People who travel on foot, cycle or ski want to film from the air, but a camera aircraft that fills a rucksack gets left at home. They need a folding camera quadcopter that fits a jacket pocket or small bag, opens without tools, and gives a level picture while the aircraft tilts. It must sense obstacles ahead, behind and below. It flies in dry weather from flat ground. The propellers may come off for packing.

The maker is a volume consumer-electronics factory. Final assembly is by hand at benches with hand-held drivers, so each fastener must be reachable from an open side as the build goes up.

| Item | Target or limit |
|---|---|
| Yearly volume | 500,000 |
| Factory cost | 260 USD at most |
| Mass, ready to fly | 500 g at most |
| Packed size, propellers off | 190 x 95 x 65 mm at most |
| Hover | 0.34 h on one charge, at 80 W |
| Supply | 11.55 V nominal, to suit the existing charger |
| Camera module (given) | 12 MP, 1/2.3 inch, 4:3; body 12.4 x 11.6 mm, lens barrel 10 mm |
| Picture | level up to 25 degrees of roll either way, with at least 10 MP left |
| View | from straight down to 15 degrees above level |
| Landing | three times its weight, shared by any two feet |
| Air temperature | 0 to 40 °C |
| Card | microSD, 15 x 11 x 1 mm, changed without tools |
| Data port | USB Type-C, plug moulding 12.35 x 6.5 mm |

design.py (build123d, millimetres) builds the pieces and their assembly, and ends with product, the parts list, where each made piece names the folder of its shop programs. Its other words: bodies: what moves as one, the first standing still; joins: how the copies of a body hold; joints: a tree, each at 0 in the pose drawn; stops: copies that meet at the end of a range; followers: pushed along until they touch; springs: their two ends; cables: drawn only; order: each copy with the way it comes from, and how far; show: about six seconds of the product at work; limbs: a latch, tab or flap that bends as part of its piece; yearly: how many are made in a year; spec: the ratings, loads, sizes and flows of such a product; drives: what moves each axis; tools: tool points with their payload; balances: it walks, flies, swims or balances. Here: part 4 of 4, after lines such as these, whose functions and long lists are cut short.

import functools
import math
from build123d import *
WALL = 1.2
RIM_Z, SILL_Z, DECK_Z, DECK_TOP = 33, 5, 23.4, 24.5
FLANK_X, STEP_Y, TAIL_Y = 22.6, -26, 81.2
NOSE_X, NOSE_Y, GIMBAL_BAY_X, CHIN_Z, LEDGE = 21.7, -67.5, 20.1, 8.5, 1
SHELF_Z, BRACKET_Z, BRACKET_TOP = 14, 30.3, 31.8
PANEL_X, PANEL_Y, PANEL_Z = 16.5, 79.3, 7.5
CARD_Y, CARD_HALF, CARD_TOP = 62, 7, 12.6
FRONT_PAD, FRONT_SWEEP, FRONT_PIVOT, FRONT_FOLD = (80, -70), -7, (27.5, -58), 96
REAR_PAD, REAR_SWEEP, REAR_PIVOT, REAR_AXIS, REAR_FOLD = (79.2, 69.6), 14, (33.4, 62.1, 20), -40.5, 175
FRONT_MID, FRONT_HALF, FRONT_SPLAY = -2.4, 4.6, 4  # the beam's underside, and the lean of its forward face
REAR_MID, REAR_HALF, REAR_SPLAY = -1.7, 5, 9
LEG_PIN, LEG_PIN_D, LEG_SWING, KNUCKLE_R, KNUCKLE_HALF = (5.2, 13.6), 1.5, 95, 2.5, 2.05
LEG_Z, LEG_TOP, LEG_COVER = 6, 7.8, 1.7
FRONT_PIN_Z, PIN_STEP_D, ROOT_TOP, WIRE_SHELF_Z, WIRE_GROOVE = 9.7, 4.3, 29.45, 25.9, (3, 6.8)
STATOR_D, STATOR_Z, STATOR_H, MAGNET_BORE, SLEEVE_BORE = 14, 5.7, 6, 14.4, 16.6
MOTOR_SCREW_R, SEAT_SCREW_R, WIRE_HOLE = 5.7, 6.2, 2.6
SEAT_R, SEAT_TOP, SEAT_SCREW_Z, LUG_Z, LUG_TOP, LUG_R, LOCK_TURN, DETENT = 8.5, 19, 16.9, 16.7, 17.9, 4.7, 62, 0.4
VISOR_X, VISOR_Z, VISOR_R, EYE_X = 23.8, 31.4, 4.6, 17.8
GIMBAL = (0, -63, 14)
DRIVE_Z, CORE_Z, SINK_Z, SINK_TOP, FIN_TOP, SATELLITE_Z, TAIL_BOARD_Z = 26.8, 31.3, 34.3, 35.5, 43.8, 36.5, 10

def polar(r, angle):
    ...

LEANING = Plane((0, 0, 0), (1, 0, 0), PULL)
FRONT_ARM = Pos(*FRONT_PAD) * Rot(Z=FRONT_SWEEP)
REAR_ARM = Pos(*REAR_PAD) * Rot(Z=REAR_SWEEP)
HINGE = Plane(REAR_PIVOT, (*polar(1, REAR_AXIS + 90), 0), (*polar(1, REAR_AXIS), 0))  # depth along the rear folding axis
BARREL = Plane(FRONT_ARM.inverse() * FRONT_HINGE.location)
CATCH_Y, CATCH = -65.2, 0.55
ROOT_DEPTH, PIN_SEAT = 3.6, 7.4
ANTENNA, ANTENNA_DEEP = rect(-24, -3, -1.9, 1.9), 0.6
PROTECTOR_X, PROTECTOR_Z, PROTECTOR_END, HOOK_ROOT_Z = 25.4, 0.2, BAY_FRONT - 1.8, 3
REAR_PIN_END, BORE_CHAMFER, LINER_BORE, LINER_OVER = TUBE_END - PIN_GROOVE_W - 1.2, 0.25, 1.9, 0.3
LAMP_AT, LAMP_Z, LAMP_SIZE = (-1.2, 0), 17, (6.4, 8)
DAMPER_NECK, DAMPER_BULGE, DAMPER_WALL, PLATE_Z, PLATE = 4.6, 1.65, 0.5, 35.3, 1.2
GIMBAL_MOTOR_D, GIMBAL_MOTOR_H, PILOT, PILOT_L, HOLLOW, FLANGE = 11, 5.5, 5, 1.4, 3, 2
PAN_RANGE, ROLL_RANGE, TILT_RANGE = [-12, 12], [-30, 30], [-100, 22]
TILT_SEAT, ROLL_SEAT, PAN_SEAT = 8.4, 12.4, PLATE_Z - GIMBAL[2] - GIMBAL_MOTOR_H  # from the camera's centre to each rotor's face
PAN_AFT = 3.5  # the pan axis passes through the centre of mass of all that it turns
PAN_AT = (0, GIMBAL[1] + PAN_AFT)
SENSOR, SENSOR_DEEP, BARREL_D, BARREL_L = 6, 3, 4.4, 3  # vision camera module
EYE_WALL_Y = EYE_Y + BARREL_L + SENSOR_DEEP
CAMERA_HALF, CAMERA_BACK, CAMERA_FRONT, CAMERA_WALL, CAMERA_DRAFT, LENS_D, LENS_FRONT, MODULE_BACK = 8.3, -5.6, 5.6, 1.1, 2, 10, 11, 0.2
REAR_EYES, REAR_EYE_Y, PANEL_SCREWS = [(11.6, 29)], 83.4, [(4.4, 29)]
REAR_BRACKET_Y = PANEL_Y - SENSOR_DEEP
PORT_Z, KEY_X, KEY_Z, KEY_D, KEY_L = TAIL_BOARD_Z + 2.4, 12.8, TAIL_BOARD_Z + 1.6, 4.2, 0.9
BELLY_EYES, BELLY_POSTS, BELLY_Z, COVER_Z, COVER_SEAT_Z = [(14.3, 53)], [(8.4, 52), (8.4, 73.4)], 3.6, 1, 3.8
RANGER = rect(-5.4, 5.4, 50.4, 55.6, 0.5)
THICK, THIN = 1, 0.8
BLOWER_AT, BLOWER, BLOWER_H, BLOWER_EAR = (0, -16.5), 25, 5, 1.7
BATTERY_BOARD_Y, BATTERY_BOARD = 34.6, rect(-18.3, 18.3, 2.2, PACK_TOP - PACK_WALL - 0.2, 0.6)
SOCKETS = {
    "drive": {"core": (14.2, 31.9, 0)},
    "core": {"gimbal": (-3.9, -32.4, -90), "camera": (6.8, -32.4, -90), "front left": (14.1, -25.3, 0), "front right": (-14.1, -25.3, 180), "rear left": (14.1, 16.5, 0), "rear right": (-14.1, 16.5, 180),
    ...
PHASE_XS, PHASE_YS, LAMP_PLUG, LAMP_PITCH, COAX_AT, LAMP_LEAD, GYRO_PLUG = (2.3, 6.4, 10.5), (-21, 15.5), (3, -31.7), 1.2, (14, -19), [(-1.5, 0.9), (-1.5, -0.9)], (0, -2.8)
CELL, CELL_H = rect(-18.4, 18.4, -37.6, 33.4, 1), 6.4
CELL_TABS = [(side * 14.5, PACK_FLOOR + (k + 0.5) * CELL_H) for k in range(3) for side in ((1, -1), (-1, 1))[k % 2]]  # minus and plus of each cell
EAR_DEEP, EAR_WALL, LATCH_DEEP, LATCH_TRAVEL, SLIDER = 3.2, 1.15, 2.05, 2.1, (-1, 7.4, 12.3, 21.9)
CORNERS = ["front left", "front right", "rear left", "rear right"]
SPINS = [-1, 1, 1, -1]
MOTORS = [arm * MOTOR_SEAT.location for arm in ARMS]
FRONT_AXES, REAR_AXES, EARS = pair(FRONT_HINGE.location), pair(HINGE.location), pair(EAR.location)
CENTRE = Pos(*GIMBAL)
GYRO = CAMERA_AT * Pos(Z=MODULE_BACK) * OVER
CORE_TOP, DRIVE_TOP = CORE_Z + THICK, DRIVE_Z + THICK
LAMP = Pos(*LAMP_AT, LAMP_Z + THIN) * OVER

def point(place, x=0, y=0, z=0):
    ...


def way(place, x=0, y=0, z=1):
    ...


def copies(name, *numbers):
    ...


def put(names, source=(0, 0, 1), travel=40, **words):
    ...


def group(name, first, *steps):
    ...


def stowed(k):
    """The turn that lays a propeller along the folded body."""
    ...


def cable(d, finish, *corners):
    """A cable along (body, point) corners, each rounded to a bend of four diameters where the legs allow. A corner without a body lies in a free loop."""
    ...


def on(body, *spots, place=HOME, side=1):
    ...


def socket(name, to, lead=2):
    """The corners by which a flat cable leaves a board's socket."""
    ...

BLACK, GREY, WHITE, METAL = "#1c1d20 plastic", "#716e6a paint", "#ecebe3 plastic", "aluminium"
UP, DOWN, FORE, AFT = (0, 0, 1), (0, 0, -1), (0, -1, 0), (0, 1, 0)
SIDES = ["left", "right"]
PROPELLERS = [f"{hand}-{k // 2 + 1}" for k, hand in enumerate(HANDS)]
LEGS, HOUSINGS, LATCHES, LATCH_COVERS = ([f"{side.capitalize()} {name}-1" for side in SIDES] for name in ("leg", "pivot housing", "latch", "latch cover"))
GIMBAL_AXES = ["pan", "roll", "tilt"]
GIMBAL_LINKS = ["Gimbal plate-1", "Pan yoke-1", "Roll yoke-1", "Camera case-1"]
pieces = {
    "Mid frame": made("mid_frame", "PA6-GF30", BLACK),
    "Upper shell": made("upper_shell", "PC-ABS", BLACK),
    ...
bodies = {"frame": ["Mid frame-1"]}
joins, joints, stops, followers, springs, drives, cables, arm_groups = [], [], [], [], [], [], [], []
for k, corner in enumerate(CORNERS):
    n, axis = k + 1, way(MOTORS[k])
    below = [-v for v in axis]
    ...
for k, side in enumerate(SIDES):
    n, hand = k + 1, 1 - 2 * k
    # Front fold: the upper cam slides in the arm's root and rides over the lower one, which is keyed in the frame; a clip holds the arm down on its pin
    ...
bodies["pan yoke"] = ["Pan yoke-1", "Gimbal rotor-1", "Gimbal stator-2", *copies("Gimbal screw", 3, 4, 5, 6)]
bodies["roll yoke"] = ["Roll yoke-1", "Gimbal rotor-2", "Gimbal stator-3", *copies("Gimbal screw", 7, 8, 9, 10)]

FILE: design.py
bodies["camera"] = ["Camera case-1", "Camera back-1", "Camera module-1", "Gyro board-1", "Balance weight-1", "Gimbal rotor-3", *copies("Gimbal screw", 11, 12)]
GIMBAL_BODIES = ["frame", "pan yoke", "roll yoke", "camera"]
for k, (name, spot, axis, span) in enumerate(zip(GIMBAL_AXES, ((*PAN_AT, GIMBAL[2]), GIMBAL, GIMBAL), (UP, AFT, (-1, 0, 0)), (PAN_RANGE, ROLL_RANGE, TILT_RANGE))):
    stator, rotor = f"Gimbal stator-{k + 1}", f"Gimbal rotor-{k + 1}"
    joints.append({"name": name, "type": "hinge", "on": GIMBAL_BODIES[k], "moves": GIMBAL_BODIES[k + 1], "at": list(spot), "axis": list(axis), "range": span, "after": {"protector": 50}})
    drives.append({"joint": name, "by": [stator, rotor], "rated": 0.003, "peak": 0.006, "speed": 120, "brake": False})
    stops += [{"joint": name, "at": end, "between": [rotor, GIMBAL_LINKS[k]]} for end in span]

# The protector's hooks slide on the frame's ledges, and spring inward to pass its ribs
bodies["protector"] = ["Gimbal protector-1"]
limbs = [{"name": f"{side} hook", "of": "Gimbal protector-1", "box": [[x - 2, CATCH_Y - 3, HOOK_ROOT_Z], [x + 2, CATCH_Y + 4, SHELF_Z]], "at": [x, CATCH_Y, HOOK_ROOT_Z], "axis": list(axis), "range": [0, 4]}
         for side, x, axis in zip(SIDES, (GIMBAL_BAY_X - 1.5, 1.5 - GIMBAL_BAY_X), (FORE, AFT))]
followers += [{"joint": limb["name"], "between": ["Gimbal protector-1", "Mid frame-1"], "toward": -1} for limb in limbs]
bodies["battery"] = ["Battery case-1", "Battery base-1", *copies("Cell", 1, 2, 3), *copies("Cell foam", 1, 2), "Battery board-1", "Battery socket-1", "Key-2", *LATCH_COVERS, *copies("Latch spring", 1, 2)]
joints = [{"name": "protector", "type": "slide", "on": "frame", "moves": "protector", "at": [0, GIMBAL[1], CHIN_Z], "axis": list(FORE), "range": [0, 50], "comes_out": True,
           "holds_by": ["Gimbal protector-1", "Mid frame-1"]},
          {"name": "battery", "type": "slide", "on": "frame", "moves": "battery", "at": [0, 0, DECK_Z / 2], "axis": list(DOWN), "range": [0, 28], "comes_out": True, "lifted": True,
           "after": {f"{side} latch": LATCH_TRAVEL for side in SIDES}, "holds_by": [LATCHES[0], "Mid frame-1"]},
          *sorted(joints, key=lambda joint: "fold" not in joint["name"])]
for name, holder, spot, axis in (("port door", "Tail panel-1", [0, PANEL_Y + WALL / 2, PORT_Z], AFT), ("card door", "Mid frame-1", [FLANK_X - 1, CARD_Y, (SILL_Z + CARD_TOP) / 2], (1, 0, 0))):
    bodies[name] = [f"{name.capitalize()}-1"]
    joints.append({"name": name, "type": "slide", "on": "frame", "moves": name, "at": spot, "axis": list(axis), "range": [0, 8], "comes_out": True, "holds_by": [*bodies[name], holder]})
joins += [["Canopy-1", "Upper shell-1", "snap"], ["Tail frame-1", "Upper shell-1", "glue"], ["Nose bezel-1", "Front bracket-1", "glue"],  # trim, bezel and wire covers hold by double-sided tape, which lets go for service
          ["Key-1", "Tail panel-1", "press"], ["Key-2", "Battery base-1", "press"],
          *([f"Vision camera-{k + 1}", f"{('Front', 'Rear', 'Belly')[k // 2]} bracket-1", "glue"] for k in range(6)), ["Infrared ranger-1", "Belly bracket-1", "glue"],
          *([damper, holder, "snap"] for damper in copies("Damper", 1, 2, 3, 4) for holder in ("Front bracket-1", "Gimbal plate-1")),
          ["Camera module-1", "Camera case-1", "glue"], ["Camera back-1", "Camera case-1", "glue"], ["Gyro board-1", "Camera module-1", "glue"], ["Balance weight-1", "Camera case-1", "glue"],
          ["Battery plug-1", "Drive board-1", "solder"], ["Processor-1", "Core board-1", "solder"], ["Radio-1", "Core board-1", "solder"], ["Radio shield-1", "Core board-1", "solder"],
          ["Radio pad-1", "Radio-1", "glue"], ["Thermal pad-1", "Processor-1", "glue"], ["Thermal pad-2", "Radio shield-1", "glue"],  # the pads cling by their own tack
          ["Patch antenna-1", "Satellite board-1", "solder"], ["Inertial cover-1", "Inertial board-1", "glue"],
          *([mount, other, "glue"] for mount in copies("Inertial mount", 1, 2, 3, 4) for other in ("Mid frame-1", "Inertial board-1")),
          ["Air baffle-1", "Blower-1", "glue"], ["Board seal-1", "Drive board-1", "glue"], *([pad, "Mid frame-1", "glue"] for pad in copies("Bay pad", 1, 2)),  # self-adhesive foam
          ["Cell-1", "Battery base-1", "glue"], ["Cell-2", "Cell-1", "glue"], ["Cell-3", "Cell-2", "glue"], *([foam, "Cell-3", "glue"] for foam in copies("Cell foam", 1, 2)),  # double-sided tape
          ["Battery socket-1", "Battery board-1", "solder"], ["Battery board-1", "Battery base-1", "glue"], ["Battery case-1", "Battery base-1", "weld"]]  # ultrasonic too

SIDEWAYS = [(1, 0, 0), (-1, 0, 0)]
airframe = group(
    "airframe", "Mid frame-1",
    put(copies("Bay pad", 1, 2), DOWN), arm_groups[2], put("@rear left arm"), arm_groups[3], put("@rear right arm"), put(copies("Shell screw", 5, 6, 7, 8)),
    put(copies("Front pivot pin", 1, 2), DOWN), put(copies("Front cam", 1, 2)), put(copies("Front cam", 3, 4)), put(copies("Hinge spring", 1, 2)),
    arm_groups[0], put("@front left arm"), put("Pivot clip-5", AFT, 15), arm_groups[1], put("@front right arm"), put("Pivot clip-6", AFT, 15),
    group("gimbal", "Front bracket-1", put(copies("Vision camera", 1, 2), FORE), put(copies("Damper", 1, 2, 3, 4)), put("Gimbal plate-1"),
          put(["Gimbal stator-1", "Gimbal rotor-1"], DOWN), put(copies("Gimbal screw", 1, 2)), put("Pan yoke-1", DOWN), put(copies("Gimbal screw", 5, 6), DOWN),
          put(["Gimbal stator-2", "Gimbal rotor-2"], FORE), put(copies("Gimbal screw", 3, 4), AFT), put("Roll yoke-1", FORE), put(copies("Gimbal screw", 9, 10), FORE),
          group("camera", "Camera case-1", put(["Gimbal stator-3", "Gimbal rotor-3"], SIDEWAYS[0]), put(copies("Gimbal screw", 11, 12), SIDEWAYS[1]),
                put("Camera module-1", AFT), put("Gyro board-1", AFT), put("Camera back-1", AFT), put("Balance weight-1", SIDEWAYS[1])),
          put("@camera", SIDEWAYS[1]), put(copies("Gimbal screw", 7, 8), SIDEWAYS[0])),
    put("@gimbal", travel=50), put(copies("Shell screw", 1, 2, 3, 4)),
    group("drive", "Drive board-1", put("Battery plug-1", DOWN), put("Board seal-1")), put("@drive"), put(copies("Plug screw", 1, 2)), put(copies("Board spacer", 1, 2, 3, 4)),
    group("core", "Core board-1", put(["Processor-1", "Radio-1"]), put("Radio pad-1"), put("Radio shield-1"), put(copies("Thermal pad", 1, 2))), put("@core"),
    put("Heat sink-1"), put(copies("Stack screw", 1, 2, 3, 4)), put("Blower-1"), put(copies("Machine screw", 21, 22)), put("Air baffle-1"),
    put(copies("Inertial mount", 1, 2, 3, 4)), group("inertial", "Inertial board-1", put("Inertial cover-1")), put("@inertial"),
    group("tail", "Tail panel-1", put("Key-1", FORE), group("rear eyes", "Rear bracket-1", put(copies("Vision camera", 3, 4), AFT)), put("@rear eyes", FORE), put(copies("Shell screw", 21, 22), FORE)),
    put("@tail"), put("Port door-1", AFT),
    group("satellite", "Satellite board-1", put("Patch antenna-1")), put("@satellite"), put([*copies("Machine screw", 23, 24), *copies("Shell screw", 9, 10)]),
    group("belly", "Belly bracket-1", put([*copies("Vision camera", 5, 6), "Infrared ranger-1"]), put("Tail board-1"), put(copies("Machine screw", 25, 26)),
          put("Bottom cover-1", DOWN), put(copies("Machine screw", 27, 28), DOWN)),
    {"put": ["@belly"], "path": [[0, -1.2, 0], [0, 0, -40]]}, put(copies("Shell screw", 11, 12, 13, 14), DOWN), put("Card door-1", SIDEWAYS[0]),
    put("Upper shell-1"), put(copies("Shell screw", *range(15, 21))), put("Tail frame-1"),
    put("Canopy-1", way(LEANING.location), 50), put("Nose bezel-1", FORE), put("Gimbal protector-1", FORE, 50))
order = [
    {"put": ["Battery base-1"]}, put("Key-2"), put("Cell-1"), put("Cell-2"), put("Cell-3"), put(copies("Cell foam", 1, 2)),
    group("guard", "Battery board-1", put("Battery socket-1", AFT)), {"put": ["@guard"], "path": [[0, 1.2, 0], [0, 0, 40]]},  # on to the cells' tabs, which are soldered while the pack is open
    put("Battery case-1"),
    *(step for k, side in enumerate(SIDES) for step in (
        group(f"{side} ear", LATCH_COVERS[k], put(LATCHES[k], way(EARS[k], z=-1)), put(f"Latch spring-{k + 1}", way(EARS[k], z=-1))), put(f"@{side} ear", way(EARS[k])))),
    airframe, put("@airframe", aside={latch: [0, -LATCH_TRAVEL, 0] for latch in LATCHES}),  # the deck's edge pushes the sprung latches back by their ramps
    *(step for k in range(4) for step in (put(f"Propeller spring-{k + 1}", way(MOTORS[k]), 15),
                                          put(PROPELLERS[k], way(MOTORS[k]), 15, turn={"at": point(MOTORS[k]), "axis": way(MOTORS[k]), "angle": LOCK_TURN * SPINS[k]}))),
]

# Supply rails
#   11.55 V, 7 A in hover and 25 A at most: three cells, the battery board's 30 A fuse, plus-side switch and shunt, the blade connector, the drive board's planes
#   on the drive board: 3.3 V 0.1 A for its controller, a 0.25 A fuse for the lamps, and a 2.5 A fuse for the drive cable, which carries 1.7 A at most
#   1.1 V 2.7 A (processor), 3.3 V 1.4 A (radio, storage, all sensors) and 5 V 2 A (gimbal 1.8, blower 0.12): converters on the core board, fed by the drive cable
# Drivers and inputs
#   four rotor motors: three half bridges and a shunt each on the drive board, which limits them to 6 A, by three wires through the arm; sensorless, braked electrically
#   three gimbal motors: bridges on the core board that limit them to 0.6 A, by three ways a phase of the gimbal's flex, which also brings back their Hall voltages
#   camera (four lanes) and the gyro behind it: the processor, by the micro-coax bundle, with an I2C bus of their own
#   six vision cameras: the processor, by their flat cables and the tail board's; each has an enable line, by which it is given its address, and all share a frame trigger
#   flight gyro, barometer and compass: an I2C bus of their own; ranger, USB, card (four bits) and key: by the tail board's cable
#   blower: a transistor on the core board; front lamps: one on the drive board, by a plug; antennas: the radio, by coax
#   stop: the battery's key opens its switch and cuts all drives; a stick command stops the rotors
WIRE, LAMP_WIRE, COAX, FLAT, WIRE_Z = 0.8, 0.45, 0.6, 0.2, 30.2  # flat cables are drawn by their thickness; the dabs of glue that relieve the soldered wires are left off
RUBBER, FILM = "black rubber", "#b9772a plastic"
for k, side in enumerate((1, -1)):
    front, rear, name = f"front {SIDES[k]} arm", f"rear {SIDES[k]} arm", SIDES[k]
    frame = functools.partial(on, "frame", side=side)
    arm = functools.partial(on, front, place=FRONT_ARM, side=side)
    # The front wires wrap round the pin in the root's groove; what folding frees goes into a bow in the gimbal bay. Their braided sleeve is left off
    round_pin = lambda r, z: [*arm((-39.5, FRONT_MID + r - 4, z), (-42.5, FRONT_MID + r - 3.4, z), (*point(BARREL.location, *polar(r / polar(1, 26)[0], 68))[:2], z)),
                              *frame((NOSE_X, FRONT_PIVOT[1] + r, z), (19.4 - r, FRONT_PIVOT[1] + r, z))]
    for j, x in enumerate(PHASE_XS):
        v, z = 0.82 * (j - 1), WIRE_SHELF_Z + 0.45 + 0.85 * j
        du, dv = polar(0.48, (-60, 60, 180)[j])
        winding = lambda body, motor: on(body, (du - MOTOR_SCREW_R, dv, STATOR_Z - 0.9), place=motor, side=side)
        foot = du - MOTOR_SCREW_R - 0.2
        cables.append(cable(WIRE, RUBBER, *winding(front, MOTORS[0]), *arm((foot, dv, 18.4 + 0.85 * j), (-11, v + FRONT_MID, 18.4 + 0.85 * j), (-16, v + FRONT_MID, 18.4 + 0.85 * j)), *round_pin(3.8, z),
                            *frame((13.4, -44, z + 0.6), (x, -38.5, WIRE_Z - 0.3), (x, PHASE_YS[0] - 2, WIRE_Z), (x, PHASE_YS[0], DRIVE_TOP))))
        # The rear wires run as a twisted bundle low on the deck, away from the compass; the twist is left off
        dx, dy = polar(0.52, 210 - 120 * j)
        cables.append(cable(WIRE, RUBBER, *winding(rear, MOTORS[2]), *on(rear, (foot + 0.15, dv, 20.25), (-30, v + REAR_MID, 20.5), place=REAR_ARM, side=side),
                            *on(rear, (dx, dy, PIN_SEAT + 1.5), place=HINGE.location, side=side), *frame((dx, dy, REAR_PIN_END - 1.9), place=HINGE.location),
                            *frame((13.5 + dx, 71.5, 21 + dy), (13.5 + dx, 68.5, 26.2 + dy), (13.5 + dx, 50, 26.2 + dy), (13.5 + dx, 43, WIRE_Z + 0.3 + dy), (x, 34, WIRE_Z),
                                   (x, PHASE_YS[1] + 2, WIRE_Z), (x, PHASE_YS[1], DRIVE_TOP))))
    for j, lead in enumerate(LAMP_LEAD):
        u, v, _ = point(LAMP, *lead)
        x, z = LAMP_PLUG[0] + (j - 0.5) * LAMP_PITCH, WIRE_SHELF_Z + 0.3 + 0.5 * j
        cables.append(cable(LAMP_WIRE, RUBBER, *arm((u, v, LAMP_Z + THIN), (u, v, LAMP_Z + THIN + 0.9), (-5.4, v - 2, LAMP_Z + THIN + 0.5), (-11, v / 2 + FRONT_MID, 17.2), (-16, v / 2 + FRONT_MID, 17.2)),
                            *round_pin(4.5, z), *frame((12.6, -44, z + 0.6), (x, -39.5, DRIVE_TOP + 0.8), (x, LAMP_PLUG[1], DRIVE_TOP + 0.8))))
    cables.append(cable(COAX, RUBBER, *on(f"{name} leg", (ANTENNA[1][0], FRONT_MID, LEG_Z + 0.4), (-1, FRONT_MID, LEG_Z + 0.6), place=FRONT_ARM, side=side),
                        *on(None, (1.6, FRONT_MID, 9), place=FRONT_ARM, side=side), *arm((1.6, -4.6, 10.6), (1.6, -4.6, 16.3), (-5.5, -4.5, 16.3), (-8, -3, 16.3), (-16, FRONT_MID, 16.3)),
                        *round_pin(4.6, WIRE_SHELF_Z + 1.5),
                        *frame((15.4, -43, 25.2), (15.4, -39.5, 25.2), (16.3, -35.5, 25.2), (17.7, -32.5, 25.2), (17.7, -22.4, 25.2), (17.7, -22.4, 33.9), (*COAX_AT, 33.9))))
    top = VISOR_Z + SENSOR / 2
    cables.append(cable(FLAT, FILM, *socket("core", f"front {name}"), *frame((EYE_X, -29, top + 0.9), (EYE_X, EYE_WALL_Y - 1.5, top + 0.9), (EYE_X, EYE_WALL_Y - 1.5, top))))
    x, top = REAR_EYES[0][0], REAR_EYES[0][1] + SENSOR / 2
    cables.append(cable(FLAT, FILM, *socket("core", f"rear {name}"), *frame((18.1, 30, 32.2), (x, 40, top + 1), (x, REAR_BRACKET_Y + 1.5, top + 1), (x, REAR_BRACKET_Y + 1.5, top))))
    (x, y), z = BELLY_EYES[0], BELLY_Z + PLATE + SENSOR_DEEP / 2
    cables.append(cable(FLAT, FILM, *socket("tail", f"belly {name}"), *frame((x - 1.5, y - SENSOR / 2 - 1.8, z), (x - 1.5, y - SENSOR / 2, z))))

cables += [
    cable(FLAT, FILM, *socket("tail", "ranger"), *on("frame", (0, RANGER[0][1] - 2.2, BELLY_Z + 2.5), (0, RANGER[0][1], BELLY_Z + 2.5))),
    cable(FLAT, FILM, *socket("core", "tail", 2.3), *on("frame", (-18.4, SOCKETS["core"]["tail"][1], 25.2), (-18.4, 44, 25.2), (-12.5, 52, 25.2), (-12.5, 52, 19), (-15.1, 62, 16)), *socket("tail", "core")[::-1]),
    cable(FLAT, FILM, *socket("core", "drive", 2.3), *on("frame", (18.4, SOCKETS["core"]["drive"][1], 28.3)), *socket("drive", "core", 2.2)[::-1]),
    cable(FLAT, FILM, *socket("core", "satellite", 2.5), *on("frame", (4.5, 38, 32.8), (12.2, 55.4, 34.5)), *socket("satellite", "core", 2.1)[::-1]),
    cable(FLAT, FILM, *socket("core", "inertial", 9), *socket("inertial", "core", 4)[::-1]),
    cable(FLAT, FILM, *socket("core", "blower"), *on("frame", *((x, SOCKETS["core"]["blower"][1], SINK_TOP + 1.5) for x in (-18.1, -BLOWER / 2)))),
    *(cable(FLAT, METAL, *on("battery", (x, CELL[2][1], z), (x, BATTERY_BOARD_Y, z))) for x, z in CELL_TABS),
]

# Through the hollow of each gimbal motor pass the camera's micro-coax bundle, whose plugs are under 3 mm wide, and the narrow branches of the motors' flex,
# threaded from the board's end, one to each stator; each is drawn as one strand
OUT = GIMBAL_MOTOR_H + PILOT_L + 0.8
gimbal_way = [*on("frame", (0, 20, PAN_SEAT + OUT), (0, PAN_AFT, PAN_SEAT + OUT), place=CENTRE),
              *on("pan yoke", (0, PAN_AFT, PAN_SEAT - 2.4), (5.4, 13, PAN_SEAT - 2.6), (5.4, ROLL_SEAT + OUT, PAN_SEAT - 4.5), (0, ROLL_SEAT + OUT, 6), (0, ROLL_SEAT + OUT, 0), place=CENTRE),
              *on("roll yoke", (0, ROLL_SEAT - 1.9, 0), (7, ROLL_SEAT - 1.9, 2), (12, ROLL_SEAT - 3, 5.2), (TILT_SEAT + OUT, ROLL_SEAT - 3, 5.2), (TILT_SEAT + OUT, 0, 0), place=CENTRE),
              *on("camera", (6.7, 0.9, 0), (5.8, 2.2, 0), place=CENTRE)]
cables.append(cable(FLAT, FILM, *socket("core", "camera", 3), *gimbal_way, *on("camera", (*GYRO_PLUG, THIN + 1.6), (*GYRO_PLUG, THIN), place=GYRO)))
cables.append(cable(FLAT, FILM, *on("camera", (*GYRO_PLUG, THIN), (*GYRO_PLUG, THIN + 1.4), (-6, GYRO_PLUG[1], THIN + 1.4), (-6, GYRO_PLUG[1], 0), place=GYRO)))
for body, count, spot, out in zip(GIMBAL_BODIES, (1, 6, 11), ((2, PAN_AFT, PAN_SEAT + OUT), (0, ROLL_SEAT + OUT, 2), (TILT_SEAT + OUT, 0, 2)), (UP, AFT, SIDEWAYS[0])):
    cables.append(cable(FLAT, FILM, *socket("core", "gimbal", 3), *gimbal_way[:count], *on(body, spot, tuple(Vector(spot) - Vector(out) * 0.8), place=CENTRE)))

spin = lambda turns: {f"{corner} rotor": turns * 360 * SPINS[k] for k, corner in enumerate(CORNERS)}
legs = lambda angle: {f"{side} leg": angle for side in SIDES}
product = {
    "name": "DJI Mavic Air folding camera quadcopter",
    "yearly": 500000,
    "pieces": pieces, "bodies": bodies, "joins": joins, "joints": joints, "stops": stops, "followers": followers, "limbs": limbs, "springs": springs,
    "drives": drives, "cables": cables, "order": order, "balances": True,
    "tools": [{"on": "Camera case-1", "at": [0, GIMBAL[1] - LENS_FRONT, GIMBAL[2]], "payload_kg": 0}],
    "show": [{"move": {"protector": 50, **legs(LEG_SWING)}, "seconds": 1},
             {"move": {**spin(3), "tilt": -80}, "seconds": 1.2, "steady": True},
             {"move": {**spin(6), "pan": 12, "roll": 25, "tilt": 10}, "seconds": 1.2, "steady": True},
             {"move": {**spin(9), "pan": -8, "roll": -20, "tilt": 0}, "seconds": 1.2, "steady": True},
             {"move": {**{name: turn + stowed(k) for k, (name, turn) in enumerate(spin(10).items())}, "pan": 0, "roll": 0, **legs(0)}, "seconds": 0.8},
             {"move": {f"rear {side} fold": REAR_FOLD for side in SIDES}, "seconds": 0.8},
             {"move": {f"front {side} fold": FRONT_FOLD for side in SIDES}, "seconds": 0.8}],
    "spec": {"grams": 430, "volts": 11.55, "watts": 80, "run_hours": 0.34},
}
